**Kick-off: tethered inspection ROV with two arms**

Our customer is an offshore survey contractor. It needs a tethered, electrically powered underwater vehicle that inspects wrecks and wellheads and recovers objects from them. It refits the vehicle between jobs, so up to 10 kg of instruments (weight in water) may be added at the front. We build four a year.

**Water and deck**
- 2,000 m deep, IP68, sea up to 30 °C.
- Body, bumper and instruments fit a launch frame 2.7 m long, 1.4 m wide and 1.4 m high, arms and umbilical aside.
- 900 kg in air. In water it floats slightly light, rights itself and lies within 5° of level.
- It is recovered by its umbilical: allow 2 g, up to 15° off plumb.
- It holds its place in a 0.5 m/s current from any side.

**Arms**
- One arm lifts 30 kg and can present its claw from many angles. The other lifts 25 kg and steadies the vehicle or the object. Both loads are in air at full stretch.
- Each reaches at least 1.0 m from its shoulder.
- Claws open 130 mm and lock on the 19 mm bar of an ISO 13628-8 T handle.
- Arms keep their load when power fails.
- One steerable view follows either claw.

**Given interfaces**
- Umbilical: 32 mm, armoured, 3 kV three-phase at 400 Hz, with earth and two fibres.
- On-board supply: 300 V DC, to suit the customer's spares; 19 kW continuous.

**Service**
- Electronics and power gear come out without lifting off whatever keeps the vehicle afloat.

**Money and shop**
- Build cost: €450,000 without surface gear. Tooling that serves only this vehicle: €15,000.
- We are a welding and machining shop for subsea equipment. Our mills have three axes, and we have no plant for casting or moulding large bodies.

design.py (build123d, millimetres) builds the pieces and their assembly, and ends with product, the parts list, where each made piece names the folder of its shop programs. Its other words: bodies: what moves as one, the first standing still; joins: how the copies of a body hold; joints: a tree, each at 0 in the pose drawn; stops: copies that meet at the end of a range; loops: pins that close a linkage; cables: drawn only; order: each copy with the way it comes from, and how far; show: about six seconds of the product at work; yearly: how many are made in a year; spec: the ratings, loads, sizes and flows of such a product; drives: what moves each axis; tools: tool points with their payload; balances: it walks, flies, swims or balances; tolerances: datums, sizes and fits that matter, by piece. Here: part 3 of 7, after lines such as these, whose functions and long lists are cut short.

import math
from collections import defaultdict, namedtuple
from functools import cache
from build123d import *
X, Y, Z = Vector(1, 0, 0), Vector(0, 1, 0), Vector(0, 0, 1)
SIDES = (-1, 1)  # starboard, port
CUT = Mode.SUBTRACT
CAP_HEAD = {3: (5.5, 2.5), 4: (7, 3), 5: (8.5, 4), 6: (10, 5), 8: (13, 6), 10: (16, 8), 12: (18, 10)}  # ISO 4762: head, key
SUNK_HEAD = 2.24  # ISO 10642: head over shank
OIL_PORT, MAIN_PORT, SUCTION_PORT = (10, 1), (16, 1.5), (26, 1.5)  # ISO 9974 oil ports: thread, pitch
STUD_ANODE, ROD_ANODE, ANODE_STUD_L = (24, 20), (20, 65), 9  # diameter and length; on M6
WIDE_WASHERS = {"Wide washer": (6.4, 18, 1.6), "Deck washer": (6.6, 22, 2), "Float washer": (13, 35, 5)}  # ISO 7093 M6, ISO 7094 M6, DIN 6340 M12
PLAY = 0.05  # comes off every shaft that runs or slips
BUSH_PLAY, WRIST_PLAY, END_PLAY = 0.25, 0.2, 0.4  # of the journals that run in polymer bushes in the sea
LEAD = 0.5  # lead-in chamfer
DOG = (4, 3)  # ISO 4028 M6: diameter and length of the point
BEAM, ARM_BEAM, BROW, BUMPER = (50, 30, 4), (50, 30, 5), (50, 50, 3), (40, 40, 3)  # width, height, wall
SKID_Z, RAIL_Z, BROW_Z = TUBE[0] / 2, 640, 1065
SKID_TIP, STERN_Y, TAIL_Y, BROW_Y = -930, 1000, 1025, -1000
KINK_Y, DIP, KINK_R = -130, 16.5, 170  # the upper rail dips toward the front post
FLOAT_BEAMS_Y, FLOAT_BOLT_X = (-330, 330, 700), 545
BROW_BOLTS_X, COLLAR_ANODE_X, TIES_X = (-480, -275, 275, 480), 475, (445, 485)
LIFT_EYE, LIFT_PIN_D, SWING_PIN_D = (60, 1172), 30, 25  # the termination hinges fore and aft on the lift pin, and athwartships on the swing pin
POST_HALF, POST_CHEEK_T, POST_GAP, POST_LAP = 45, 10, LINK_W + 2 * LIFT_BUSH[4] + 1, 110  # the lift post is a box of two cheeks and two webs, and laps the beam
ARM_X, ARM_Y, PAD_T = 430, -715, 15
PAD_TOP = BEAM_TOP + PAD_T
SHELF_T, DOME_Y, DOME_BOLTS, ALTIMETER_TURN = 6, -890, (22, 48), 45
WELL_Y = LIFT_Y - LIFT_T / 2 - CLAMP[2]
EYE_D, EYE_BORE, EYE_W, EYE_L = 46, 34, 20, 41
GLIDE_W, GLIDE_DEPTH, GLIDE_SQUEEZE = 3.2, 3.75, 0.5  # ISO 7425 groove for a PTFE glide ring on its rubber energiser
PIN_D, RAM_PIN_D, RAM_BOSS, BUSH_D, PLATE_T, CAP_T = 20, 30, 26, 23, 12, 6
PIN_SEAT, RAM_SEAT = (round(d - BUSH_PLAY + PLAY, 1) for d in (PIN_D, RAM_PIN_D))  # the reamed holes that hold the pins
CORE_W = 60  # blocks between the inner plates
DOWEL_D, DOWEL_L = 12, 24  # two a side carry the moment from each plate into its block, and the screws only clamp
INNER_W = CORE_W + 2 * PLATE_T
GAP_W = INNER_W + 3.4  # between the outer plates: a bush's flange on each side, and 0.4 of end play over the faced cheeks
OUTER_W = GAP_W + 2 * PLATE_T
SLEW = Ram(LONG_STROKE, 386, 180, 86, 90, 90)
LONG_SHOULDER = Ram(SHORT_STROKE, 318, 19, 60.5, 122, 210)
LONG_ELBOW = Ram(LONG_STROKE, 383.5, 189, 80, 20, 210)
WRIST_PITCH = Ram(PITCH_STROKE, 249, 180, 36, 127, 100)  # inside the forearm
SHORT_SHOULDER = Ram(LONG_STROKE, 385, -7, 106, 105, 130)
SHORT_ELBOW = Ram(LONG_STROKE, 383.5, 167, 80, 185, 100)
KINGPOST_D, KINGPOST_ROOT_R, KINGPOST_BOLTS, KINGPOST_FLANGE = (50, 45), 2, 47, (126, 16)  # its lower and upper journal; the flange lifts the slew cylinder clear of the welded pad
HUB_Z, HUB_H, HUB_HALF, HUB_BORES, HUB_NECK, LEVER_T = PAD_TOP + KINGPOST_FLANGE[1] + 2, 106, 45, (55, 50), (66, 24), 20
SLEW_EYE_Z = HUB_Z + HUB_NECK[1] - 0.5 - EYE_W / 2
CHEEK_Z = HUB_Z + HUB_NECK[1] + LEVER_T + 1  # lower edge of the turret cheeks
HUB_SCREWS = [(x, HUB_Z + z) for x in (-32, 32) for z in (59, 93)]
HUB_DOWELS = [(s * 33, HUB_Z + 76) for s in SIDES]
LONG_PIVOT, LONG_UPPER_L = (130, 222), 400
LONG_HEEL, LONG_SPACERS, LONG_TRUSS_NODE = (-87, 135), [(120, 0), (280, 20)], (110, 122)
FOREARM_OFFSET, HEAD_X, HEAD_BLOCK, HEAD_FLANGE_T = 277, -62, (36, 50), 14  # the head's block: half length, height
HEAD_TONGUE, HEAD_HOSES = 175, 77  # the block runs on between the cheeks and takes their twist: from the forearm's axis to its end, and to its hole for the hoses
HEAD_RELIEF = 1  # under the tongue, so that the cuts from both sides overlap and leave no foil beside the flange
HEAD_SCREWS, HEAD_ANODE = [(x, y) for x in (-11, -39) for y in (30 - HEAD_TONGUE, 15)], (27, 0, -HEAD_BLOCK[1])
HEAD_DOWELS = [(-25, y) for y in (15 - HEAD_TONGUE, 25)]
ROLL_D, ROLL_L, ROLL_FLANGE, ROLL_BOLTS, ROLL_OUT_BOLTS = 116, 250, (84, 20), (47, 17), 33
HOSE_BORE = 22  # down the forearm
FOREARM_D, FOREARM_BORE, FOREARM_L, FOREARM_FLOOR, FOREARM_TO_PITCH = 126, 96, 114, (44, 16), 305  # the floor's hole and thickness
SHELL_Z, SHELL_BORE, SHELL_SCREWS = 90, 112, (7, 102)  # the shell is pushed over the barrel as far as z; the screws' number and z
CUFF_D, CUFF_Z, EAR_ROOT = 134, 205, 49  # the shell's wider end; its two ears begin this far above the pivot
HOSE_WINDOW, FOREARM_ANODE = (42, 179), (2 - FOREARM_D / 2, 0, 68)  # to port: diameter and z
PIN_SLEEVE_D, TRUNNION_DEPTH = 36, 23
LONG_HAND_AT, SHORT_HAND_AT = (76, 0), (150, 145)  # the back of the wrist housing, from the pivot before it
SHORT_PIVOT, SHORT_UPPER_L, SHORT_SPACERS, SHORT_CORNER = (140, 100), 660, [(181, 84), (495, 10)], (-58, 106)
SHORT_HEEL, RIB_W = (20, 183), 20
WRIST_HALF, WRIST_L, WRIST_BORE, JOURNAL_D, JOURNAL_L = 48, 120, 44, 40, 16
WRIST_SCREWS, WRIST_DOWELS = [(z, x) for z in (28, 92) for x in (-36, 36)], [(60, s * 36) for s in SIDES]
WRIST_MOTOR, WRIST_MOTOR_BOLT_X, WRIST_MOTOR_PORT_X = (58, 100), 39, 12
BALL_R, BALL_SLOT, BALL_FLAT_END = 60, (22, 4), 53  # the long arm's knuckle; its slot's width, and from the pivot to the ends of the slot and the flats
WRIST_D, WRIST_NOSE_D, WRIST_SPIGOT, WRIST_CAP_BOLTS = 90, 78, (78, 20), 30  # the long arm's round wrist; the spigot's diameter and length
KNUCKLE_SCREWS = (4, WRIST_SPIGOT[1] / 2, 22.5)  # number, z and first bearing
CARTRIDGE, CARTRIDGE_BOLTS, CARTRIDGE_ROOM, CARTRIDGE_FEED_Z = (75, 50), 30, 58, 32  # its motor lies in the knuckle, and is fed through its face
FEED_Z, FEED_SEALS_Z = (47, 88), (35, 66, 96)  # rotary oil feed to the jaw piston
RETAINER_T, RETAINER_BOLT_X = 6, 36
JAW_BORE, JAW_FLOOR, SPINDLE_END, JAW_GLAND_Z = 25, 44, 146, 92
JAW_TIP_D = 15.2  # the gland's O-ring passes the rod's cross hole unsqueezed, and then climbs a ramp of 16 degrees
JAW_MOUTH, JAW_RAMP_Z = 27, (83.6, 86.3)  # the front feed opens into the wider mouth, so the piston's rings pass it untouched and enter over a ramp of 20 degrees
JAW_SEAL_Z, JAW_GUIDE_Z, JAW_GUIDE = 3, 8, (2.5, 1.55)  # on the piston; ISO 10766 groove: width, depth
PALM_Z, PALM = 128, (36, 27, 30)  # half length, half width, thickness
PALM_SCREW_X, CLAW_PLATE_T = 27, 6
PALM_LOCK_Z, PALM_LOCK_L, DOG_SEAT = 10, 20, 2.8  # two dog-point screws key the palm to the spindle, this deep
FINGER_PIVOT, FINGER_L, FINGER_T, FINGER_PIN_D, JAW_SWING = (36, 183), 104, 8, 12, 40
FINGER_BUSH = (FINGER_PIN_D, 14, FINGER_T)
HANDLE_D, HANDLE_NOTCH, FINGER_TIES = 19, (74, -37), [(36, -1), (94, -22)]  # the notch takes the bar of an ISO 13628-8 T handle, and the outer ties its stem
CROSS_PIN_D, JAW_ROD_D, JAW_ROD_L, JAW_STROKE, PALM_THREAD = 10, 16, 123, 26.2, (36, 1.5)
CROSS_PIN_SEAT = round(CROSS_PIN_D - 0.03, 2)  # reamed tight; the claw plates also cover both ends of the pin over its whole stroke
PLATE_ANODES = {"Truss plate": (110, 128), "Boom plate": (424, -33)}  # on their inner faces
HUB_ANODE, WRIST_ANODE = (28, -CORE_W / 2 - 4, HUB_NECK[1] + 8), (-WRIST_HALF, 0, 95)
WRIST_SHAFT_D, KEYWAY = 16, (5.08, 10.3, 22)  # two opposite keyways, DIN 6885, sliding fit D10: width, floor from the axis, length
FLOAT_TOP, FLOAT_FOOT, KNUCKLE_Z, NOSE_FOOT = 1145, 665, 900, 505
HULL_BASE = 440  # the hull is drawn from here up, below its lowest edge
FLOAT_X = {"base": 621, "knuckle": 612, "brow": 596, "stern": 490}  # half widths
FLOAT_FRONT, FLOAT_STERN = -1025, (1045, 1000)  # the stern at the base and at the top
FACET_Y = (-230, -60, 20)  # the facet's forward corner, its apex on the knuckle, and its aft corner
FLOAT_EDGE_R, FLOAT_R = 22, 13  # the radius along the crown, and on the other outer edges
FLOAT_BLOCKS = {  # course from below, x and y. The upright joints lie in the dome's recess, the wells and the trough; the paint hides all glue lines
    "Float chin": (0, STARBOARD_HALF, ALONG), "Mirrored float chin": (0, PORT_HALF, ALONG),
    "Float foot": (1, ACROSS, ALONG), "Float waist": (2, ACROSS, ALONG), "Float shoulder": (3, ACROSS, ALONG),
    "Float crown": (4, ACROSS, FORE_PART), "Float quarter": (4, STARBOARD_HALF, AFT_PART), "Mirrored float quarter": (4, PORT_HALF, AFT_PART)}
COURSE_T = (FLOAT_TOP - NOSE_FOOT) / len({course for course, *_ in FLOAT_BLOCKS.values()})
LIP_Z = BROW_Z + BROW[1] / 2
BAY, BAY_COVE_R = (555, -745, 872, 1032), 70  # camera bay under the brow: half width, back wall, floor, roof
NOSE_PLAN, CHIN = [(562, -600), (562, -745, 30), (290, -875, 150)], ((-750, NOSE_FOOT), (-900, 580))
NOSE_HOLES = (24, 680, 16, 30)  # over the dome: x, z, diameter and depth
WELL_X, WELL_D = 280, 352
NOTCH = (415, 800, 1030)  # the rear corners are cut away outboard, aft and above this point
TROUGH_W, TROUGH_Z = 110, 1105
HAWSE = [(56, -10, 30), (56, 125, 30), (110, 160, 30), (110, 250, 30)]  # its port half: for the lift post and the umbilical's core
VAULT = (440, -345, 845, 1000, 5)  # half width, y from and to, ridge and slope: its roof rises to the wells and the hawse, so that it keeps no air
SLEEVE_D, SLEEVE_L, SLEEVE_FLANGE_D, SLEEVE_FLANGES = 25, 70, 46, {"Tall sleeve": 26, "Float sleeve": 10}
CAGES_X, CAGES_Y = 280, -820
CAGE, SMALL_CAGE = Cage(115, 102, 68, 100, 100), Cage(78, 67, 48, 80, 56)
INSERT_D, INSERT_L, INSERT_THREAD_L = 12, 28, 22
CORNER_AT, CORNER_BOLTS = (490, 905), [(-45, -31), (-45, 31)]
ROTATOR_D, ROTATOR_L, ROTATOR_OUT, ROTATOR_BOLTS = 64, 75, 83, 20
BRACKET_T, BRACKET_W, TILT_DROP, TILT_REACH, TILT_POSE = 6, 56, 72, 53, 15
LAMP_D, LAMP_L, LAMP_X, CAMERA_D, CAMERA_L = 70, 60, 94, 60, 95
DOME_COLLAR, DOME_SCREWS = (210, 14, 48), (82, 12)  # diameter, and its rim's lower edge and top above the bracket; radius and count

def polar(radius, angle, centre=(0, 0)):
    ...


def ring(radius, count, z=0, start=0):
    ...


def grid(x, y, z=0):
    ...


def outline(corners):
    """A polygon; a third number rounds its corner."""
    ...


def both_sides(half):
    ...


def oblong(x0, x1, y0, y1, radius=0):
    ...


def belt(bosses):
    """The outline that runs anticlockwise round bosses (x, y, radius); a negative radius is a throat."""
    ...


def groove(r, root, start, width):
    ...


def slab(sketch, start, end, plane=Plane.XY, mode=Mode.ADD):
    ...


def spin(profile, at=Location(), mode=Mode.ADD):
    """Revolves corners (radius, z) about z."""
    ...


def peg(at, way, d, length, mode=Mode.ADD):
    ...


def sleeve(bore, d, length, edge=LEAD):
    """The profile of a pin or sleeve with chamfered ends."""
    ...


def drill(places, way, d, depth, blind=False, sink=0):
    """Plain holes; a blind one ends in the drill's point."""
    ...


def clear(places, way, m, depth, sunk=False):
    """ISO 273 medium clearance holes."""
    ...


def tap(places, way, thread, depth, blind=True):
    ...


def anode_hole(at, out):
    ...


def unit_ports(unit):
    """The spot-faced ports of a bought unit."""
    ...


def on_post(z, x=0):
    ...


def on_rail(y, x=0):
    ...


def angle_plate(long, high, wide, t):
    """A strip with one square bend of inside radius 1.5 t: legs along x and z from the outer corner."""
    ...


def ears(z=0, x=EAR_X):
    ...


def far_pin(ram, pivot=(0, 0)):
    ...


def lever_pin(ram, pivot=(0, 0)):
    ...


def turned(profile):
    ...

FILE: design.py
# ---------------------------------------------------------------- Pins
PINS = {  # bore, diameter, length
    "Pivot pin": (0, PIN_D - BUSH_PLAY, OUTER_W), "Ram pin": (0, RAM_PIN_D - BUSH_PLAY, OUTER_W), "Lever pin": (0, RAM_PIN_D - BUSH_PLAY, INNER_W - 1),
    "Knuckle pin": (0, RAM_PIN_D - BUSH_PLAY, 60), "Trunnion": (0, PIN_D - BUSH_PLAY, (OUTER_W - INNER_W) / 2 + TRUNNION_DEPTH + 0.5),
    "Pin sleeve": (RAM_SEAT, PIN_SLEEVE_D - PLAY, (OUTER_W - EYE_W) / 2 - 0.25),
    "Arm spacer": (0, 24, GAP_W), "Cheek spacer": (0, 24, CORE_W),
    "Eye spacer": (RAM_PIN_D, 38, (GAP_W - EYE_W) / 2 - 0.25), "Pin collar": (RAM_SEAT, 42, (CORE_W - EYE_W) / 2 - 0.25),
    "Finger pin": (0, FINGER_PIN_D - PLAY, 2 * (PALM[1] + CLAW_PLATE_T)), "Inner tie": (0, 14, HANDLE_D + 0.5), "Outer tie": (0, 14, 2 * (PALM[1] - 0.5 - FINGER_T)),
    "Lift pin": (0, LIFT_PIN_D - PLAY, POST_GAP + 2 * POST_CHEEK_T), "Swing pin": (0, SWING_PIN_D - PLAY, 56)}
CAPS = {"Pin cap": 30, "Ram cap": 40, "Broad cap": 52}


def tapped_pin(name, m=8, depth=16):
    with BuildPart() as pin:
        spin(sleeve(*PINS[name]))
        tap([(0, 0, 0)], Z, m, depth)
        tap([(0, 0, PINS[name][2])], -Z, m, depth)
    return pin.part


def tapped_sleeve(profile, m):
    with BuildPart() as pin:
        spin(profile)
        tap([(0, 0, profile[0][1])], Z, m, profile[-1][1] - profile[0][1], blind=False)
    return pin.part


@cache
def make_pivot_pin():
    return tapped_pin("Pivot pin")


@cache
def make_ram_pin():
    return tapped_pin("Ram pin")


@cache
def make_arm_spacer():
    return tapped_pin("Arm spacer", depth=19)


@cache
def make_cheek_spacer():
    return tapped_pin("Cheek spacer")


@cache
def make_finger_pin():
    return tapped_pin("Finger pin", 6, 12)


@cache
def make_lift_pin():
    return tapped_pin("Lift pin")


@cache
def make_swing_pin():
    return tapped_pin("Swing pin")


SLEW_PIN_L, SLEW_PIN_R = LEVER_T + EYE_W + 1, RAM_PIN_D / 2 + 0.03
SLEW_PIN = [(0, -4), (18, -4), (19, -3), (19, 0), (SLEW_PIN_R, 0), (SLEW_PIN_R, LEVER_T), ((RAM_PIN_D - BUSH_PLAY) / 2, LEVER_T + 0.4), *sleeve(0, RAM_PIN_D - BUSH_PLAY, SLEW_PIN_L)[3:]]


@cache
def make_slew_pin():
    """Pressed into the hub's lever as far as its head; the rod eye runs on its lower half, over a cap."""
    with BuildPart() as pin:
        spin(SLEW_PIN)
        tap([(0, 0, SLEW_PIN_L)], -Z, 8, 16)
    return pin.part


@cache
def make_inner_tie():
    return tapped_sleeve(sleeve(*PINS["Inner tie"]), 6)


@cache
def make_outer_tie():
    return tapped_sleeve(sleeve(*PINS["Outer tie"]), 6)


@cache
def make_lever_pin():
    return turned(sleeve(*PINS["Lever pin"]))


@cache
def make_knuckle_pin():
    return turned(sleeve(*PINS["Knuckle pin"]))


@cache
def make_trunnion():
    """Pressed into the knuckle; the thread for its cap also draws it out."""
    with BuildPart() as pin:
        spin(sleeve(*PINS["Trunnion"]))
        tap([(0, 0, PINS["Trunnion"][2])], -Z, 8, 16)
    return pin.part


@cache
def make_pin_sleeve():
    return turned(sleeve(*PINS["Pin sleeve"]))


@cache
def make_eye_spacer():
    return turned(sleeve(*PINS["Eye spacer"]))


@cache
def make_pin_collar():
    _, d, length = PINS["Pin collar"]
    with BuildPart() as collar:
        spin(sleeve(*PINS["Pin collar"]))
        tap([(0, d / 2, length / 2)], -Y, 6, d / 2, blind=False)
    return collar.part


def cap_profile(name):
    r = CAPS[name] / 2
    return [(4.5, 0), (r, 0), (r, CAP_T - 1.5), (r - 1.5, CAP_T), (4 * SUNK_HEAD, CAP_T), (4.5, CAP_T + 4.5 - 4 * SUNK_HEAD)]


@cache
def make_pin_cap():
    return turned(cap_profile("Pin cap"))


@cache
def make_ram_cap():
    return turned(cap_profile("Ram cap"))


@cache
def make_broad_cap():
    return turned(cap_profile("Broad cap"))


@cache
def make_wide_washer(name):
    return turned(sleeve(*WIDE_WASHERS[name], 0.2))


# ---------------------------------------------------------------- Turret
KINGPOST_H = HUB_Z + HUB_H + 2 + END_PLAY - PAD_TOP
KINGPOST_R, KINGPOST_STEP = [(d - BUSH_PLAY) / 2 for d in KINGPOST_D], KINGPOST_FLANGE[1] + HUB_NECK[1] + 4
KINGPOST = [(0, 0), (KINGPOST_FLANGE[0] / 2, 0), (KINGPOST_FLANGE[0] / 2, KINGPOST_FLANGE[1]), (KINGPOST_R[0], KINGPOST_FLANGE[1], KINGPOST_ROOT_R), (KINGPOST_R[0], KINGPOST_STEP),
            (KINGPOST_R[1], KINGPOST_STEP + 10), (KINGPOST_R[1], KINGPOST_H - 1), (KINGPOST_R[1] - 1, KINGPOST_H), (0, KINGPOST_H)]
ANCHOR_SEAT, ANCHOR_R = SLEW_EYE_Z - EYE_W / 2 - 0.25 - PAD_TOP, (RAM_PIN_D - BUSH_PLAY) / 2
ANCHOR_TOP = ANCHOR_SEAT + EYE_W + 0.5
ANCHOR_BOSS = [(0, -10), (12, -10), (12.4, -9), (12.4, 0), (20, 0), (20, ANCHOR_SEAT - 1), (19, ANCHOR_SEAT), (ANCHOR_R, ANCHOR_SEAT),
               (ANCHOR_R, ANCHOR_TOP - 1), (ANCHOR_R - 1, ANCHOR_TOP), (0, ANCHOR_TOP)]


@cache
def make_kingpost():
    with BuildPart() as post:
        spin(KINGPOST)
        tap([(0, 0, KINGPOST_H)], -Z, 8, 16)
        clear(ring(KINGPOST_BOLTS, 4, KINGPOST_FLANGE[1], 45), -Z, 12, KINGPOST_FLANGE[1], sunk=True)
    return post.part


@cache
def make_anchor_boss():
    with BuildPart() as boss:
        spin(ANCHOR_BOSS)
        tap([(0, 0, ANCHOR_TOP)], -Z, 8, 16)
    return boss.part


def dowel_holes(places, way):
    drill(places, way, DOWEL_D, DOWEL_L - PLATE_T + 1, blind=True)


@cache
def make_turret_hub():
    (neck_d, neck_h), (low, high), back = HUB_NECK, HUB_BORES, HUB_ANODE[1] + 3
    with BuildPart() as hub:
        peg((0, 0, 0), Z, neck_d, neck_h)
        slab(oblong(-HUB_HALF, HUB_HALF, -CORE_W / 2, CORE_W / 2, 3), neck_h + LEVER_T, HUB_H)
        slab(belt([(3 - HUB_HALF, CORE_W / 2 - 3, 3), (3 - HUB_HALF, back, 3), (HUB_HALF - 3, back, 3), (HUB_HALF - 3, CORE_W / 2 - 3, 3), (0, SLEW.lever, RAM_BOSS)]), neck_h, neck_h + LEVER_T)
        drill([(0, 0, HUB_H)], -Z, high, HUB_H, sink=high + 2 * LEAD)
        drill([(0, 0, 0)], Z, low, neck_h + 8, sink=low + 2 * LEAD)
        drill([(0, SLEW.lever, neck_h + LEVER_T)], -Z, RAM_PIN_D, LEVER_T)
        anode_hole(HUB_ANODE, -Y)
        for s in SIDES:
            tap([(x, s * CORE_W / 2, z - HUB_Z) for x, z in HUB_SCREWS], Y * -s, 8, 20)
            dowel_holes([(x, s * CORE_W / 2, z - HUB_Z) for x, z in HUB_DOWELS], Y * -s)
    return hub.part


def link_plate(sketch, bushes=(), rams=(), pins=(), screws=(), sunk=(), dowels=(), anode=None):
    """An arm plate. One that is screwed to a block lies on it with z = 0, and is countersunk on its outer face only."""
    with BuildPart() as plate:
        slab(sketch, 0, PLATE_T)
        if anode:
            tap([(*anode, 0)], Z, 6, PLATE_T, blind=False)
        for z, way in ((0, Z), (PLATE_T, -Z)):
            for places, d in ((bushes, BUSH_D), (rams, RAM_SEAT), (pins, PIN_SEAT), (dowels, DOWEL_D)):
                if places:
                    drill([(*p, z) for p in places], way, d, PLATE_T, sink=d + 2 * LEAD)
        for places, countersunk in ((screws, False), (sunk, True)):
            if places:
                clear([(*p, PLATE_T) for p in places], -Z, 8, PLATE_T, countersunk)
    return plate.part


@cache
def make_mirrored(make_plate):
    """The plate for the other side of the block."""
    with BuildPart() as plate:
        add(make_plate())
        mirror(about=Plane.XY.offset(PLATE_T / 2), mode=Mode.REPLACE)
    return plate.part


def hub_corners():
    """Bosses that outline the hub's side: aft top, aft bottom, front bottom."""
    return [(6 - HUB_HALF, HUB_Z + HUB_H - 6, 6), (6 - HUB_HALF, CHEEK_Z + 6, 6), (HUB_HALF, CHEEK_Z + 6, 6)]


@cache
def make_long_turret_cheek():
    lever = lever_pin(LONG_SHOULDER, LONG_PIVOT)
    throat = polar(64, -112, LONG_PIVOT)
    shape = belt([*hub_corners(), (72, 140, 10), (*throat, -20), (*LONG_PIVOT, 30), (*lever, RAM_BOSS)])
    return link_plate(shape, [LONG_PIVOT], [lever], sunk=HUB_SCREWS, dowels=HUB_DOWELS)


@cache
def make_short_turret_cheek():
    lever = lever_pin(SHORT_SHOULDER, SHORT_PIVOT)
    shape = belt([*hub_corners()[:2], (HUB_HALF + 5, CHEEK_Z - 20, -20), (*SHORT_PIVOT, 28), (*lever, RAM_BOSS)])
    return link_plate(shape, [SHORT_PIVOT], [lever], sunk=HUB_SCREWS, dowels=HUB_DOWELS)


# ---------------------------------------------------------------- Links
def window(a, b, c, web=8, radius=9):
    """The opening that three bars of a truss leave between their nodes."""
    nodes = [Vector(p) for p in (a, b, c)]
    sides = [(nodes[k - 1] - nodes[k - 2]).length for k in range(3)]
    centre = sum((p * s for p, s in zip(nodes, sides)), Vector()) / sum(sides)
    inradius = (nodes[1] - nodes[0]).cross(nodes[2] - nodes[0]).length / sum(sides)
    return outline([(*tuple(centre + (p - centre) * (1 - web / inradius))[:2], radius) for p in nodes])

@cache
def make_truss_plate():
    root, elbow = (0, 0), (LONG_UPPER_L, 0)
    back, front, (low, high) = far_pin(LONG_SHOULDER), far_pin(LONG_ELBOW, elbow), LONG_SPACERS
    with BuildSketch() as truss:
        add(belt([(*LONG_HEEL, 20), (*front, RAM_BOSS), (*elbow, 32), (*back, RAM_BOSS)]))
        for nodes in ((LONG_HEEL, root, LONG_TRUSS_NODE), (root, low, LONG_TRUSS_NODE), (LONG_TRUSS_NODE, low, back), (low, high, back)):
            add(window(*nodes), mode=CUT)
        with Locations(root, back):
            Circle(RAM_BOSS - 1)
        with Locations(low, high):
            Circle(16)
    return link_plate(truss.sketch, rams=[back, front], pins=[root, elbow], screws=LONG_SPACERS, anode=PLATE_ANODES["Truss plate"])


@cache
def make_boom_plate():
    """A truss of ribs between round bosses."""
    root, elbow, (back, front) = (0, 0), (SHORT_UPPER_L, 0), SHORT_SPACERS
    under, over = far_pin(SHORT_SHOULDER), far_pin(SHORT_ELBOW, elbow)
    top = [root, back, over, front, elbow]
    with BuildSketch() as boom:
        add(outline([under, *reversed(top)]))
        offset(amount=RIB_W / 2 + 2)
        for a, b in zip(top, top[1:]):
            add(window(a, b, under, web=RIB_W / 2, radius=8), mode=CUT)
        with Locations(under, *top):
            Circle(RAM_BOSS + 2)
    return link_plate(boom.sketch, rams=[under, over], pins=[root, elbow], screws=SHORT_SPACERS, anode=PLATE_ANODES["Boom plate"])


def shifted(places, by):
    return [(by[0] + x, by[1] + y) for x, y in places]


HEAD_FIXINGS = {"sunk": shifted(HEAD_SCREWS, (HEAD_X, FOREARM_OFFSET)), "dowels": shifted(HEAD_DOWELS, (HEAD_X, FOREARM_OFFSET))}


@cache
def make_elbow_cheek():
    lever, (half, high) = lever_pin(LONG_ELBOW), HEAD_BLOCK
    shape = belt([(0, 0, 30), (*lever, RAM_BOSS), (HEAD_X + 60, 190, -60), (HEAD_X - 4, FOREARM_OFFSET + half - 4, 4), (HEAD_X - high + 6, FOREARM_OFFSET + half - 6, 6), (HEAD_X - high + 40, 115, 40)])
    return link_plate(shape, [(0, 0)], [lever], **HEAD_FIXINGS)


@cache
def make_forearm_head():
    """z runs down the forearm from the top of the flange."""
    half, high = HEAD_BLOCK
    with BuildPart() as head:
        peg((0, 0, 0), Z, ROLL_D, HEAD_FLANGE_T)
        slab(oblong(-HEAD_TONGUE, half, -CORE_W / 2, CORE_W / 2, 3), -high, 0)
        spin(groove(ROLL_D / 2, 2 * HEAD_TONGUE, -HEAD_RELIEF, HEAD_RELIEF), mode=CUT)
        clear(grid(*ROLL_BOLTS), Z, 8, HEAD_FLANGE_T)
        drill([p for p in grid(*ROLL_BOLTS, -high) if p[0] < 0], Z, CAP_HEAD[8][0] + 2, high)
        drill([(0, 0, -high)], Z, HOSE_BORE, high + HEAD_FLANGE_T, sink=HOSE_BORE + 3)
        for z, way in ((-high, Z), (-HEAD_RELIEF, -Z)):
            drill([(-HEAD_HOSES, 0, z)], way, HOSE_BORE, high, sink=HOSE_BORE + 3)
        anode_hole(HEAD_ANODE, -Z)
        for s in SIDES:
            tap([(x, s * CORE_W / 2, z) for z, x in HEAD_SCREWS], Y * -s, 8, 20)
            dowel_holes([(x, s * CORE_W / 2, z) for z, x in HEAD_DOWELS], Y * -s)
    return head.part


ROLL_PORTS = [(ROLL_D / 2 + 2, y, 30) for y in (-12, 12)]


@cache
def make_roll_actuator():
    r = ROLL_D / 2
    with BuildPart() as case:
        spin([(HOSE_BORE / 2, 0), (r, 0), (r, 45), (r - 3, 48), *groove(r - 3, r - 1, ROLL_L - 60, 16), (r - 3, ROLL_L - 38), (r, ROLL_L - 35), (r, ROLL_L - 2), (r - 2, ROLL_L), (25, ROLL_L), (25, 60), (HOSE_BORE / 2, 60)], Rot(0, 0, 180))
        slab(oblong(r - 15, r + 2, -23, 23), 18, 42)
        tap(grid(*ROLL_BOLTS), Z, 8, 18, blind=False)
        tap(ROLL_PORTS, -X, OIL_PORT, 9, blind=False)
    return case.part


@cache
def make_roll_shaft():
    d, t = ROLL_FLANGE
    with BuildPart() as shaft:
        spin([(HOSE_BORE / 2, 60.1), (25 - PLAY, 60.1), (25 - PLAY, ROLL_L + 0.2), (d / 2, ROLL_L + 0.2), (d / 2, ROLL_L + t), (HOSE_BORE / 2, ROLL_L + t)])
        tap(ring(ROLL_OUT_BOLTS, 4, ROLL_L + t, 45), -Z, 8, 16, blind=False)
    return shaft.part


FOREARM_R, CUFF_R, SHELL_SEAT_R, EARS_R = FOREARM_D / 2, CUFF_D / 2, (SHELL_BORE - 2 * PLAY) / 2, 43
FOREARM_BARREL = [(FOREARM_FLOOR[0] / 2, 0), (FOREARM_BORE / 2, 0), (FOREARM_R, 18, 12), (FOREARM_R, SHELL_Z - LEAD), (FOREARM_R - LEAD, SHELL_Z), (SHELL_SEAT_R, SHELL_Z),
                  (SHELL_SEAT_R, FOREARM_L - 1), (SHELL_SEAT_R - 1, FOREARM_L), (FOREARM_BORE / 2 + 1, FOREARM_L), (FOREARM_BORE / 2, FOREARM_L - 1),
                  (FOREARM_BORE / 2, FOREARM_FLOOR[1], 4), (FOREARM_FLOOR[0] / 2, FOREARM_FLOOR[1], 3)]
FOREARM_SHELL = [(SHELL_BORE / 2 + LEAD, SHELL_Z), (FOREARM_R - LEAD, SHELL_Z), (FOREARM_R, SHELL_Z + LEAD), (FOREARM_R, CUFF_Z), (CUFF_R, CUFF_Z + 4),
                 (CUFF_R, FOREARM_TO_PITCH + 26, CUFF_R), (EARS_R + 3, FOREARM_TO_PITCH + 49), (EARS_R, FOREARM_TO_PITCH + 49),
                 (EARS_R, FOREARM_TO_PITCH - EAR_ROOT + 16), (SHELL_BORE / 2, FOREARM_TO_PITCH - EAR_ROOT + 3), (SHELL_BORE / 2, SHELL_Z + LEAD)]


def spokes(radius, count, z, start=0):
    """Places round a barrel, each with the way that it faces."""
    return [(Vector(p), Vector(*p[:2]).normalized()) for p in ring(radius, count, z, start)]


def cap_seats(z, radius, cap, d):
    """A cross hole through both walls of the forearm, counterbored for its caps."""
    for s in SIDES:
        drill([(0, s * radius, z)], Y * -s, CAPS[cap] + 2, radius - OUTER_W / 2)
        drill([(0, s * OUTER_W / 2, z)], Y * -s, d, OUTER_W / 2)


@cache
def make_forearm_barrel():
    """Bolted to the roll actuator; it anchors the pitch cylinder."""
    with BuildPart() as barrel:
        spin(FOREARM_BARREL, Rot(0, 0, 30))
        clear(ring(ROLL_OUT_BOLTS, 4, start=45), Z, 8, FOREARM_FLOOR[1])
        cap_seats(FOREARM_TO_PITCH - WRIST_PITCH.far, FOREARM_R, "Ram cap", PIN_SLEEVE_D)
        for at, out in spokes(SHELL_SEAT_R, *SHELL_SCREWS):
            tap([at], -out, 6, 10, blind=False)
        peg(FOREARM_ANODE, -X, STUD_ANODE[0] + 1, 5, CUT)
        anode_hole(FOREARM_ANODE, -X)
    return barrel.part


@cache
def make_forearm_shell():
    """The closed tube over the pitch cylinder and the hoses. It floods, and ends in two domed ears for the knuckle."""
    with BuildPart() as shell:
        spin(FOREARM_SHELL, Rot(0, 0, 30))
        slab(oblong(-CUFF_D, CUFF_D, -GAP_W / 2, GAP_W / 2), FOREARM_TO_PITCH - EAR_ROOT, FOREARM_TO_PITCH + CUFF_R, mode=CUT)
        cap_seats(FOREARM_TO_PITCH, CUFF_R, "Pin cap", BUSH_D)
        drill([(0, -FOREARM_R, HOSE_WINDOW[1])], Y, HOSE_WINDOW[0], 15)
        for at, out in spokes(FOREARM_R, *SHELL_SCREWS):
            clear([at], -out, 6, 10, sunk=True)
    return shell.part


def hand_fixings(at):
    return {"sunk": shifted(WRIST_SCREWS, at), "dowels": shifted(WRIST_DOWELS, at)}


@cache
def make_forearm_cheek():
    lever, (x, y), heel = lever_pin(SHORT_ELBOW), SHORT_HAND_AT, SHORT_HEEL
    near, far = (x + 10, y - WRIST_HALF + 10), (x + 10, y + WRIST_HALF - 10)
    with BuildSketch() as cheek:
        add(belt([(*lever, RAM_BOSS), (0, 0, 28), (x + 20, y - WRIST_HALF - 60, -60), *[(x + WRIST_L - 16, y + s * (WRIST_HALF - 8), 8) for s in SIDES],
                  (heel[0], y + WRIST_HALF - 40, 40), (*SHORT_CORNER, 18)]))
        for nodes in ((lever, (0, 0), SHORT_CORNER), ((0, 0), SHORT_CORNER, heel), ((0, 0), heel, near), (heel, near, far)):
            add(window(*nodes, web=RIB_W / 2, radius=10), mode=CUT)
        with Locations(lever, (0, 0)):
            Circle(RAM_BOSS - 1)
        with Locations(SHORT_CORNER):
            Circle(16)
    return link_plate(cheek.sketch, [(0, 0)], [lever], screws=[SHORT_CORNER], **hand_fixings(SHORT_HAND_AT))


# ---------------------------------------------------------------- Wrist and claw
JOURNAL_R, LAND_R = (JOURNAL_D - WRIST_PLAY) / 2, (WRIST_BORE - WRIST_PLAY) / 2 - 0.04  # the spindle runs in its two bushes; a glide ring bridges the gap of the lands at 210 bar
LANDS_Z = (JOURNAL_L + END_PLAY / 2, WRIST_L - JOURNAL_L - END_PLAY / 2)
WRIST_SPINDLE = [
    (0, 1), (JOURNAL_R - LEAD, 1), (JOURNAL_R, 2), (JOURNAL_R, LANDS_Z[0]), (LAND_R, LANDS_Z[0]),
    *[p for z in sorted(FEED_Z + FEED_SEALS_Z) for p in (groove(LAND_R, 20.5, z - 2.5, 5) if z in FEED_Z else groove(LAND_R, WRIST_BORE / 2 - GLIDE_DEPTH, z, GLIDE_W))],
    (LAND_R, LANDS_Z[1]), (JOURNAL_R, LANDS_Z[1]), (JOURNAL_R, PALM_Z), (16.8, PALM_Z), (16.8, PALM_Z + 3.15), (18, PALM_Z + 3.15), (18, SPINDLE_END - 1), (17, SPINDLE_END),
    (JAW_MOUTH / 2 + LEAD, SPINDLE_END), (JAW_MOUTH / 2, SPINDLE_END - 1.5), (JAW_MOUTH / 2, JAW_RAMP_Z[1]), (JAW_BORE / 2, JAW_RAMP_Z[0]), (JAW_BORE / 2, JAW_FLOOR), (0, JAW_FLOOR)]
JAW_R, JAW_GLAND_R = JAW_BORE / 2 - 0.2, (JAW_MOUTH - PLAY) / 2  # the piston rides on its guide ring and in the bronze gland, so that steel never touches steel
JAW_MIDDLE = FINGER_PIVOT[1] - JAW_ROD_L  # the back of the piston at half stroke
JAW_NOSE, JAW_COLLAR = JAW_FLOOR - JAW_MIDDLE + JAW_STROKE / 2, JAW_GLAND_Z - JAW_MIDDLE - JAW_STROKE / 2  # its stops
JAW_PISTON = [(0, JAW_NOSE), (7, JAW_NOSE), (8, JAW_NOSE + 1), (8, 0), (JAW_R - LEAD, 0), (JAW_R, 1), *groove(JAW_R, JAW_BORE / 2 - GLIDE_DEPTH, JAW_SEAL_Z, GLIDE_W),
              *groove(JAW_R, JAW_BORE / 2 - JAW_GUIDE[1], JAW_GUIDE_Z, JAW_GUIDE[0]), (JAW_R, 14), (11, 14), (11, JAW_COLLAR),
              ((JAW_ROD_D - PLAY) / 2, JAW_COLLAR), ((JAW_ROD_D - PLAY) / 2, JAW_ROD_L - 11.3), (JAW_TIP_D / 2, JAW_ROD_L - 10),
              (JAW_TIP_D / 2, JAW_ROD_L + 9), (JAW_TIP_D / 2 - 1, JAW_ROD_L + 12), (0, JAW_ROD_L + 12)]
JAW_GLAND = [(JAW_ROD_D / 2, JAW_GLAND_Z), (JAW_GLAND_R - LEAD, JAW_GLAND_Z), (JAW_GLAND_R, JAW_GLAND_Z + 1), *groove(JAW_GLAND_R, JAW_MOUTH / 2 - 1.6, JAW_GLAND_Z + 5, 2.65), (JAW_GLAND_R, SPINDLE_END),
             (16, SPINDLE_END), (16, SPINDLE_END + 6), (JAW_ROD_D / 2, SPINDLE_END + 6), *groove(JAW_ROD_D / 2, JAW_ROD_D / 2 + 1.6, SPINDLE_END + 3, -2.65)]


WRIST_R, WRIST_SEAT_R, BALL_Z = WRIST_D / 2, (WRIST_SPIGOT[0] - 2 * PLAY) / 2, -LONG_HAND_AT[0]
BALL_NECK_Z = BALL_Z + BALL_R * math.tan(math.radians(22.5))  # the ball runs into the wrist at 45 degrees
WRIST_KNUCKLE = [(0, BALL_Z - BALL_R), (BALL_R, BALL_Z - BALL_R, BALL_R - 1), (BALL_R, BALL_NECK_Z, BALL_R - 12), (WRIST_R, BALL_NECK_Z + BALL_R - WRIST_R),
                 (WRIST_R, WRIST_SPIGOT[1] - LEAD), (WRIST_R - LEAD, WRIST_SPIGOT[1]), (WRIST_SPIGOT[0] / 2 + LEAD, WRIST_SPIGOT[1]), (WRIST_SPIGOT[0] / 2, WRIST_SPIGOT[1] - LEAD),
                 (WRIST_SPIGOT[0] / 2, -CARTRIDGE_ROOM, 2), (0, -CARTRIDGE_ROOM)]
WRIST_BARREL = [(WRIST_BORE / 2 + LEAD, 0), (WRIST_SEAT_R - 1, 0), (WRIST_SEAT_R, 1), (WRIST_SEAT_R, WRIST_SPIGOT[1]), (WRIST_R - LEAD, WRIST_SPIGOT[1]), (WRIST_R, WRIST_SPIGOT[1] + LEAD),
                (WRIST_R, WRIST_L - 20), (WRIST_NOSE_D / 2, WRIST_L), (WRIST_BORE / 2 + LEAD, WRIST_L), (WRIST_BORE / 2, WRIST_L - LEAD), (WRIST_BORE / 2, LEAD)]
WRIST_CAP = sleeve(JOURNAL_D + 1, WRIST_NOSE_D, RETAINER_T)
CARTRIDGE_PORTS, BARREL_ANODE = spokes(WRIST_R - 1.5, 4, CARTRIDGE_FEED_Z, 45)[2:], (2 - WRIST_R, 0, 45)
CARTRIDGE_FEEDS = ring(CARTRIDGE_BOLTS, 4, start=45)[2:]
TRUNNION_SEAT, KNUCKLE_PIN_SEAT = (round(d - BUSH_PLAY - PLAY, 1) for d in (PIN_D, RAM_PIN_D))  # reamed tight


@cache
def make_wrist_knuckle():
    """A ball that shuts the forearm's mouth. The rod eye lies in its slot, and the wrist motor in its cup."""
    along, across = lever_pin(WRIST_PITCH)
    with BuildPart() as knuckle:
        spin(WRIST_KNUCKLE)
        for s in SIDES:
            slab(oblong(-BALL_R, BALL_R, *sorted((s * INNER_W / 2, s * 2 * BALL_R))), BALL_Z - BALL_R, BALL_Z + BALL_FLAT_END, mode=CUT)
            drill([(0, s * INNER_W / 2, BALL_Z)], Y * -s, TRUNNION_SEAT, INNER_W, sink=TRUNNION_SEAT + 2 * LEAD)  # one bore for both trunnions
        slab(oblong(-2 * BALL_R, 2 * BALL_R, -BALL_SLOT[0] / 2, BALL_SLOT[0] / 2), BALL_Z - BALL_R, BALL_Z + BALL_SLOT[1], mode=CUT)
        drill([(across, BALL_R, BALL_Z + along)], -Y, KNUCKLE_PIN_SEAT, 2 * BALL_R)
        for at, out in spokes(WRIST_R, *KNUCKLE_SCREWS):
            clear([at], -out, 6, 10, sunk=True)
    return knuckle.part


@cache
def make_wrist_barrel():
    """Its four oil ports lie to port; two lead back to the motor's face."""
    with BuildPart() as barrel:
        spin(WRIST_BARREL)
        tap(ring(CARTRIDGE_BOLTS, 4), Z, 6, 13)
        tap(ring(WRIST_CAP_BOLTS, 4, WRIST_L, 45), -Z, 6, 16)
        for at, out in spokes(WRIST_SEAT_R, *KNUCKLE_SCREWS):
            tap([at], -out, 6, 12)
        jaw_ports = [(Vector(0, 1.5 - WRIST_R, z), -Y) for z in FEED_Z]
        for at, out in CARTRIDGE_PORTS + jaw_ports:
            peg(at, out, 15, 5, CUT)
            tap([at], -out, OIL_PORT, 10)
        drill([at for at, _ in jaw_ports], Y, 2.5, 25)  # narrower than the rings that pass them
        drill(CARTRIDGE_FEEDS, Z, 5, CARTRIDGE_FEED_Z + 6, blind=True)
        peg(BARREL_ANODE, -X, STUD_ANODE[0] + 1, 5, CUT)
        anode_hole(BARREL_ANODE, -X)
    return barrel.part


@cache
def make_wrist_cap():
    with BuildPart() as cap:
        spin(WRIST_CAP)
        clear(ring(WRIST_CAP_BOLTS, 4, RETAINER_T, 45), -Z, 6, RETAINER_T, sunk=True)
    return cap.part


@cache
def make_cartridge_motor():
    """Its two face ports come with their O-rings, which are not drawn"""
    d, length = CARTRIDGE
    with BuildPart() as motor:
        spin([(0, -length), (d / 2, -length, 2), (d / 2, 0), (8, 0), (8, -20), (16, -20), (16, -30), (0, -30)])
        clear(ring(CARTRIDGE_BOLTS, 4), -Z, 6, length)
        drill(CARTRIDGE_FEEDS, -Z, 5, 12)
    return motor.part


@cache
def make_wrist_housing():
    with BuildPart() as housing:
        slab(oblong(-WRIST_HALF, WRIST_HALF, -CORE_W / 2, CORE_W / 2, 5), 0, WRIST_L)
        drill([(0, 0, WRIST_L)], -Z, WRIST_BORE, WRIST_L, sink=WRIST_BORE + 2 * LEAD)
        tap(ears(0, WRIST_MOTOR_BOLT_X), Z, 8, 17)
        tap(ears(WRIST_L, RETAINER_BOLT_X), -Z, 6, 16)
        for s in SIDES:
            tap([(x, s * CORE_W / 2, z) for z, x in WRIST_SCREWS], Y * -s, 8, 20)
            dowel_holes([(x, s * CORE_W / 2, z) for z, x in WRIST_DOWELS], Y * -s)
        tap([(WRIST_HALF, 0, z) for z in FEED_Z], -X, OIL_PORT, 8)
        drill([(WRIST_HALF, 0, z) for z in FEED_Z], -X, 2.5, 30)  # narrower than the rings that pass them
        anode_hole(WRIST_ANODE, -X)
    return housing.part


@cache
def make_wrist_spindle():
    """Turns in the housing, and is itself the barrel of the jaw cylinder. Its seats for the dogs are marked off through the tightened palm, and the two stay a set."""
    with BuildPart() as spindle:
        spin(WRIST_SPINDLE)
        drill([(0, 0, 1)], Z, WRIST_SHAFT_D + 0.5, 28, blind=True)  # the motor's two keys drive as a couple, and the bushes guide the spindle
        slab(oblong(-KEYWAY[1], KEYWAY[1], -KEYWAY[0] / 2, KEYWAY[0] / 2), 1, 1 + KEYWAY[2], mode=CUT)
        drill([(0, LAND_R, z) for z in FEED_Z], -Y, 3, 12)
        for s in SIDES:
            drill([(s * PALM_THREAD[0] / 2, 0, PALM_Z + PALM_LOCK_Z)], X * -s, DOG[0] + 0.1, DOG_SEAT)
    return spindle.part


@cache
def make_wrist_motor():
    d, length = WRIST_MOTOR
    with BuildPart() as motor:
        spin([(0, -length), (d / 2, -length, 4), (d / 2, 0), (8, 0), (8, -20), (16, -20), (16, -30), (0, -30)])
        slab(belt([(-WRIST_MOTOR_BOLT_X, 0, 9), (0, -1, d / 2), (WRIST_MOTOR_BOLT_X, 0, 9), (0, 1, d / 2)]), -10, 0)
        drill([(0, 0, 0)], -Z, WRIST_SHAFT_D, 10)
        clear(ears(0, WRIST_MOTOR_BOLT_X), -Z, 8, 10)
        tap(ears(-length, WRIST_MOTOR_PORT_X), Z, OIL_PORT, 9, blind=False)
    return motor.part


@cache
def make_wrist_motor_shaft():
    with BuildPart() as shaft:
        peg((0, 0, -29.9), Z, WRIST_SHAFT_D - PLAY, 55)
        peg((0, 0, -29.9), Z, 31.8, 9.8)
        slab(oblong(-10, 10, -2.47, 2.47), 2, 22)
    return shaft.part


@cache
def make_wrist_retainer():
    with BuildPart() as plate:
        slab(oblong(-WRIST_HALF, WRIST_HALF, -CORE_W / 2, CORE_W / 2, 5), 0, RETAINER_T)
        drill([(0, 0, 0)], Z, JOURNAL_D + 1, RETAINER_T)
        clear(ears(RETAINER_T, RETAINER_BOLT_X), -Z, 6, RETAINER_T, sunk=True)
    return plate.part


@cache
def make_jaw_piston():
    with BuildPart() as piston:
        spin(JAW_PISTON)
        drill([(0, -JAW_ROD_D / 2, JAW_ROD_L)], Y, CROSS_PIN_SEAT, JAW_ROD_D)
    return piston.part


@cache
def make_jaw_guide_ring():
    wide, deep = JAW_GUIDE
    with BuildPart() as guide:
        spin([(r, z + JAW_GUIDE_Z + 0.05) for r, z in sleeve(JAW_BORE - 2 * deep, JAW_BORE - PLAY, wide - 0.1, 0.3)])
        slab(oblong(0, JAW_BORE, -1, 1), JAW_GUIDE_Z, JAW_GUIDE_Z + wide, mode=CUT)
    return guide.part


@cache
def make_jaw_gland():
    return turned(JAW_GLAND)


@cache
def make_palm():
    """Screws on to the spindle and clamps the jaw gland."""
    half, wide, thick = PALM
    with BuildPart() as palm:
        slab(oblong(-half, half, -wide, wide, 3), 0, thick)
        tap([(0, 0, 0)], Z, PALM_THREAD, SPINDLE_END - PALM_Z + 2, blind=False)
        drill([(0, 0, 0)], Z, PALM_THREAD[0] - PALM_THREAD[1], SPINDLE_END + 6 - PALM_Z)
        drill([(0, 0, 0)], Z, JAW_ROD_D + 1, thick)
        for s in SIDES:
            tap([(s * half, 0, PALM_LOCK_Z)], X * -s, 6, half - 15, blind=False)
            tap([(t * PALM_SCREW_X, s * wide, thick / 2) for t in SIDES], Y * -s, 8, 12)
    return palm.part


@cache
def make_claw_plate():
    """y runs along the tool from the back of the palm."""
    x, y = FINGER_PIVOT[0], FINGER_PIVOT[1] - PALM_Z
    with BuildPart() as plate:
        slab(belt([(-33, 7, 6), (33, 7, 6), (x, y, 15), (0, y + 8, 14), (-x, y, 15)]), 0, CLAW_PLATE_T)
        drill([(s * x, y, 0) for s in SIDES], Z, FINGER_PIN_D, CLAW_PLATE_T)
        clear([(s * PALM_SCREW_X, PALM[2] / 2, 0) for s in SIDES], Z, 8, CLAW_PLATE_T)
    return plate.part


@cache
def make_finger():
    """Drawn shut, pivot at the origin, x along the tool. The slot stands square to the rod at half stroke."""
    reach, slot = FINGER_PIVOT[0], -90 - JAW_SWING / 2
    teeth = [(FINGER_L - 5 * k, 0.5 - reach + 3 * (k % 2)) for k in range(5)]
    with BuildPart() as finger:
        with BuildSketch():
            add(outline([(0, 15), (0, -15), (55, -13, 8), (60, 0.5 - reach), *reversed(teeth), (FINGER_L + 1, -15, 8), (58, 11, 50)]))
            add(belt([(0, 0, 16), (*polar(reach + 1, slot), 11)]))
            with Locations(HANDLE_NOTCH):
                Circle(HANDLE_D / 2 + 0.1, mode=CUT)
            with Locations(polar(reach + 1.2, slot)):
                SlotCenterToCenter(3.4, CROSS_PIN_D + 0.2, rotation=slot, mode=CUT)
        extrude(amount=FINGER_T)
        drill([(0, 0, 0)], Z, FINGER_BUSH[1], FINGER_T)
        for z, way in ((0, Z), (FINGER_T, -Z)):
            clear([(*p, z) for p in FINGER_TIES], way, 6, FINGER_T, sunk=True)
    return finger.part


# ---------------------------------------------------------------- Float
def pocket(sketch, start, end):
    """What the router takes out, from start to its rounded floor."""
    with BuildPart() as room:
        slab(sketch, start, end)
        fillet(room.faces().sort_by(Axis.Z)[-1 if end > start else 0].edges(), FLOAT_R)
    return room.part


def sharp_edges(shape):
    normals = defaultdict(list)
    for face in shape.faces():
        for edge in face.edges():
            normals[edge].append(face.normal_at(edge @ 0.5))
    return [edge for edge, pair in normals.items() if pair[0].get_angle(pair[-1]) > 2]


def sleeve_seats():
    """Each sleeve, and the place where its flange meets the float."""
    return [(name, on_rail(y, s * FLOAT_BOLT_X) + Z * (BEAM[1] / 2 + SLEEVE_FLANGES[name])) for name, y in zip(("Tall sleeve", "Float sleeve", "Float sleeve"), FLOAT_BEAMS_Y) for s in SIDES]


def cage_bolts(cage, z=0):
    return ring(cage.bolt_r, 3, z, start=105)


CAGES = ((-CAGES_X, CAGE), (0, SMALL_CAGE), (CAGES_X, CAGE))
INSERT_R = INSERT_D / 2 - 0.1
INSERT = [(0, -INSERT_L), (INSERT_R, -INSERT_L), *[p for z in (-24, -16) for p in groove(INSERT_R, INSERT_R - 1.2, z, 4)], (INSERT_R, 0), (0, 0)]


def insert_seats():
    """The threaded inserts, by the way that they face."""
    corners = [Vector(s * (CORNER_AT[0] + x), CORNER_AT[1] + y, NOTCH[2]) for s in SIDES for x, y in CORNER_BOLTS]
    cages = [Vector(x, CAGES_Y, FLOAT_TOP) + Vector(p) for x, cage in CAGES for p in cage_bolts(cage)]
    return [(Z, corners + cages), (-Z, [Vector(x, BROW_Y, LIP_Z) for x in BROW_BOLTS_X])]


@cache
def float_hull():
    """The float's outside, with the trough and the stern notches."""
    section = both_sides([(FLOAT_X["base"], HULL_BASE), (FLOAT_X["knuckle"], KNUCKLE_Z - 60, 600), (FLOAT_X["brow"], KNUCKLE_Z + 75, 600), (FLOAT_X["brow"], FLOAT_TOP)])
    fore, apex, aft = Vector(FLOAT_X["brow"], FACET_Y[0], FLOAT_TOP), Vector(FLOAT_X["knuckle"], FACET_Y[1], KNUCKLE_Z), Vector(FLOAT_X["stern"], FACET_Y[2], FLOAT_TOP)
    cheek = lambda z: (on_post(z).Y + 26, z)
    keel, (chin, (jaw_y, jaw_z)) = cheek(NOSE_FOOT), CHIN
    dip_y = keel[0] + (FLOAT_FOOT - NOSE_FOOT) / math.tan(math.radians(DIP))
    with BuildPart() as shoulder:
        slab(oblong(400, 700, -600, 1200), KNUCKLE_Z - 50, FLOAT_TOP + 50)
        split(bisect_by=Plane(apex, z_dir=Y.cross(aft - apex)))
        split(bisect_by=Plane(apex, z_dir=(aft - apex).cross(fore - apex)))
        fillet(shoulder.edges().sort_by_distance((apex + aft) / 2)[0], 30)
        mirror(about=Plane.YZ)
    with BuildPart() as hull:
        behind_brow = cheek(BROW_Z - 20)
        slab(outline([cheek(HULL_BASE), (FLOAT_STERN[0], HULL_BASE), (FLOAT_STERN[1], FLOAT_TOP), (FLOAT_FRONT, FLOAT_TOP), (FLOAT_FRONT, LIP_Z), (behind_brow[0], LIP_Z, FLOAT_R), behind_brow]), -700, 700, Plane.YZ)
        slab(outline(both_sides(NOSE_PLAN)), HULL_BASE, BAY[3])
        fillet(hull.edges(Select.NEW).filter_by(lambda edge: edge.center().Z > HULL_BASE + 1), FLOAT_R)
        slab(outline(section), -1200, 1200, Plane.XZ, Mode.INTERSECT)
        slab(outline([(1150, 350), (1150, FLOAT_FOOT), (dip_y, FLOAT_FOOT, 200), (*keel, 60), (*chin, 60), (jaw_y, jaw_z), (jaw_y, 350)]), -720, 720, Plane.YZ, CUT)
        add(shoulder.part, mode=CUT)
        add(pocket(oblong(-TROUGH_W / 2, TROUGH_W / 2, HAWSE[2][1] + 10, 1150, 45), FLOAT_TOP + 20, TROUGH_Z), mode=CUT)
        add([pocket(oblong(*sorted((s * (NOTCH[0] - 4), s * 700)), NOTCH[1], 1150, 20), FLOAT_TOP + 20, NOTCH[2]) for s in SIDES], mode=CUT)
        fillet(sharp_edges(hull.part), FLOAT_EDGE_R)
    return hull.part


@cache
def float_vault():
    half, front, back, ridge, slope = VAULT
    roof = [(y, ridge - abs(y - WELL_Y) * math.tan(math.radians(slope)), *r) for y, *r in ((back + 50,), (WELL_Y, 600), (front - 50,))]
    with BuildPart() as vault:
        slab(oblong(-half, half, front, back, 60), HULL_BASE, FLOAT_TOP)
        slab(outline([(front - 50, 0), (back + 50, 0), *roof]), -700, 700, Plane.YZ, Mode.INTERSECT)
        fillet([e for e in vault.edges() if e.bounding_box().min.Z > FLOAT_FOOT and not (abs(e.center().X) < 1 and abs(e.center().Y - WELL_Y) < 100)], 25)
    return vault.part


def float_bay():
    half, back, floor, roof = BAY
    with BuildPart() as bay:
        slab(outline(both_sides([(half, floor, BAY_COVE_R), (half, roof)])), -back, 100 - FLOAT_FRONT, Plane.XZ)
        fillet(sharp_edges(bay.part), FLOAT_R)
    return bay.part


def float_hollows():
    """Bay, hawse, wells, and room for the dome and the raised arms."""
    hollows = [float_bay(), pocket(outline(both_sides(HAWSE)), FLOAT_TOP + 20, KNUCKLE_Z),
               Pos(0, DOME_Y, 0) * Rot(0, 0, -90) * turned([(0, HULL_BASE), (128, HULL_BASE), (128, 645, 70), (0, 645)])]
    for s in SIDES:
        hollows += [Pos(s * WELL_X, WELL_Y, HULL_BASE) * Rot(0, 0, 90 - 90 * s) * turned(sleeve(0, WELL_D, FLOAT_TOP)),
                    Pos(s * ARM_X, -935, 0) * Rot(0, 0, -90) * turned([(0, 400), (300, 400), (130, 610, 60), (30, 665), (0, 665)])]
    return hollows


@cache
def float_body():
    """The whole float, with its vault and its holes for the instruments, the sleeves and the inserts. The edges underneath are broken by hand"""
    with BuildPart() as body:
        add(float_hull())
        add(float_hollows(), mode=CUT)
        fillet(sharp_edges(body.part), FLOAT_R)
        add(float_vault(), mode=CUT)
        add([pocket(oblong(seat.X - 38, seat.X + 38, seat.Y - 38, seat.Y + 140, 30), seat.Z - 50, seat.Z) for name, seat in sleeve_seats() if name == "Tall sleeve"], mode=CUT)
        for x, cage in CAGES:
            drill([(x, CAGES_Y, FLOAT_TOP)], -Z, cage.body_d + 10, FLOAT_TOP - BAY[3])
        drill([(s * NOSE_HOLES[0], NOSE_PLAN[-1][1], NOSE_HOLES[1]) for s in SIDES], Y, *NOSE_HOLES[2:], blind=True)
        drill([seat for _, seat in sleeve_seats()], Z, SLEEVE_D, SLEEVE_L)
        for way, seats in insert_seats():
            drill(seats, -way, INSERT_D, INSERT_L)
    return body.part


@cache
def make_float_course(name):
    """One block of a layer. Every face of it is open from above or from below, so the router shapes it in two set-ups."""
    layer, across, along = FLOAT_BLOCKS[name]
    foot = NOSE_FOOT + layer * COURSE_T
    with BuildPart() as course:
        add(float_body())
        slab(oblong(*across, *along), foot, foot + COURSE_T, mode=Mode.INTERSECT)
    return course.part


def float_sleeve(name):
    """Its grooves key it in the glue."""
    r, foot = SLEEVE_D / 2 - 0.1, -SLEEVE_FLANGES[name]
    return [(0, foot), (SLEEVE_FLANGE_D / 2, foot), (SLEEVE_FLANGE_D / 2, 0), (r, 0), *[p for z in (32, 44, 56) for p in groove(r, r - 3, z, 6)], (r, SLEEVE_L - 1), (r - 1, SLEEVE_L), (0, SLEEVE_L)]


@cache
def make_float_sleeve(name):
    with BuildPart() as socket:
        spin(float_sleeve(name))
        tap([(0, 0, -SLEEVE_FLANGES[name])], Z, 12, 26)
    return socket.part

@cache
def make_threaded_insert():
    with BuildPart() as insert:
        spin(INSERT)
        tap([(0, 0, 0)], -Z, 6, INSERT_THREAD_L)
    return insert.part


# ---------------------------------------------------------------- Cameras, lamps and instruments
def can(name, d, length):
    """A lamp's or camera's housing, with a recess for its port glass."""
    r = d / 2
    with BuildPart() as housing:
        spin([(0, 0), (r - 4, 0, 2), (r - 4, length - 22), (r, length - 18), (r, length, 2), (r - 6, length), (r - 6, length - 8), (0, length - 8)])
        tap(ears(), Z, 6, 14, blind=False)
        unit_ports(name)
    return housing.part


@cache
def make_lamp():
    return can("Lamp", LAMP_D, LAMP_L)


@cache
def make_camera():
    return can("Camera", CAMERA_D, CAMERA_L)


@cache
def make_lamp_glass():
    return turned([(r, z + LAMP_L - 8) for r, z in sleeve(0, LAMP_D - 12, 7)])


@cache
def make_camera_glass():
    return turned([(r, z + CAMERA_L - 8) for r, z in sleeve(0, CAMERA_D - 12, 6)])


@cache
def make_echo_sounder():
    with BuildPart() as head:
        spin([(0, 0), (30, 0), (44, 18, 10), (44, 70, 22), (0, 70)])
        tap(ears(), Z, 6, 14, blind=False)
        unit_ports("Echo sounder")
    return head.part


@cache
def make_altimeter():
    with BuildPart() as puck:
        spin([(0, 0), (42, 0), (42, 26, 5), (0, 26)])
        tap(ears(), Z, 6, 14, blind=False)
        unit_ports("Altimeter")
    return puck.part


@cache
def make_dome_camera():
    d, low, high = DOME_COLLAR
    with BuildPart() as body:
        spin([(0, 0), (72, 0), (d / 2, low, 12), (d / 2, high, 8), (0, high)])
        tap(grid(*DOME_BOLTS), Z, 6, 14, blind=False)
        tap(ring(*DOME_SCREWS, high), -Z, 5, 12, blind=False)
        unit_ports("Dome camera")
    return body.part


@cache
def make_dome_glass():
    return turned([(0, DOME_COLLAR[2]), (55, DOME_COLLAR[2]), (55, DOME_COLLAR[2] + 58, 50), (0, DOME_COLLAR[2] + 58)])


@cache
def make_rotator():
    with BuildPart() as case:
        spin([(0, 0), (ROTATOR_D / 2, 0, 3), (ROTATOR_D / 2, ROTATOR_L, 3), (10, ROTATOR_L), (10, 45), (0, 45)])
        tap(ring(ROTATOR_BOLTS, 4, start=45), Z, 6, 14, blind=False)
        unit_ports("Rotator")
    return case.part


@cache
def make_rotator_flange():
    with BuildPart() as output:
        spin([(0, 45.1), (10 - PLAY, 45.1), (10 - PLAY, ROTATOR_L + 0.5), (26, ROTATOR_L + 0.5), (26, ROTATOR_OUT), (0, ROTATOR_OUT)])
        tap(ring(ROTATOR_BOLTS, 4, ROTATOR_OUT, 45), -Z, 6, 7.5, blind=False)
    return output.part


PAN_LEG = ROTATOR_OUT / 2 + BRACKET_T  # from the pan axis to the outside of each bracket's upright leg


@cache
def make_pan_bracket():
    with BuildPart() as bracket:
        angle_plate(PAN_LEG + 26, TILT_DROP + 26, BRACKET_W, BRACKET_T)
        clear([(PAN_LEG + x, y, 0) for x, y, _ in ring(ROTATOR_BOLTS, 4, start=45)], Z, 6, BRACKET_T)
        clear([(0, y, TILT_DROP + x) for x, y, _ in ring(ROTATOR_BOLTS, 4, start=45)], X, 6, BRACKET_T)
    return bracket.part


@cache
def make_tilt_bracket():
    with BuildPart() as bracket:
        angle_plate(PAN_LEG + 30, TILT_REACH + 26, BRACKET_W, BRACKET_T)
        clear([(PAN_LEG + x, 0, 0) for x, _, _ in ears()], Z, 6, BRACKET_T)
        clear([(0, y, TILT_REACH + x) for x, y, _ in ring(ROTATOR_BOLTS, 4, start=45)], X, 6, BRACKET_T)
    return bracket.part
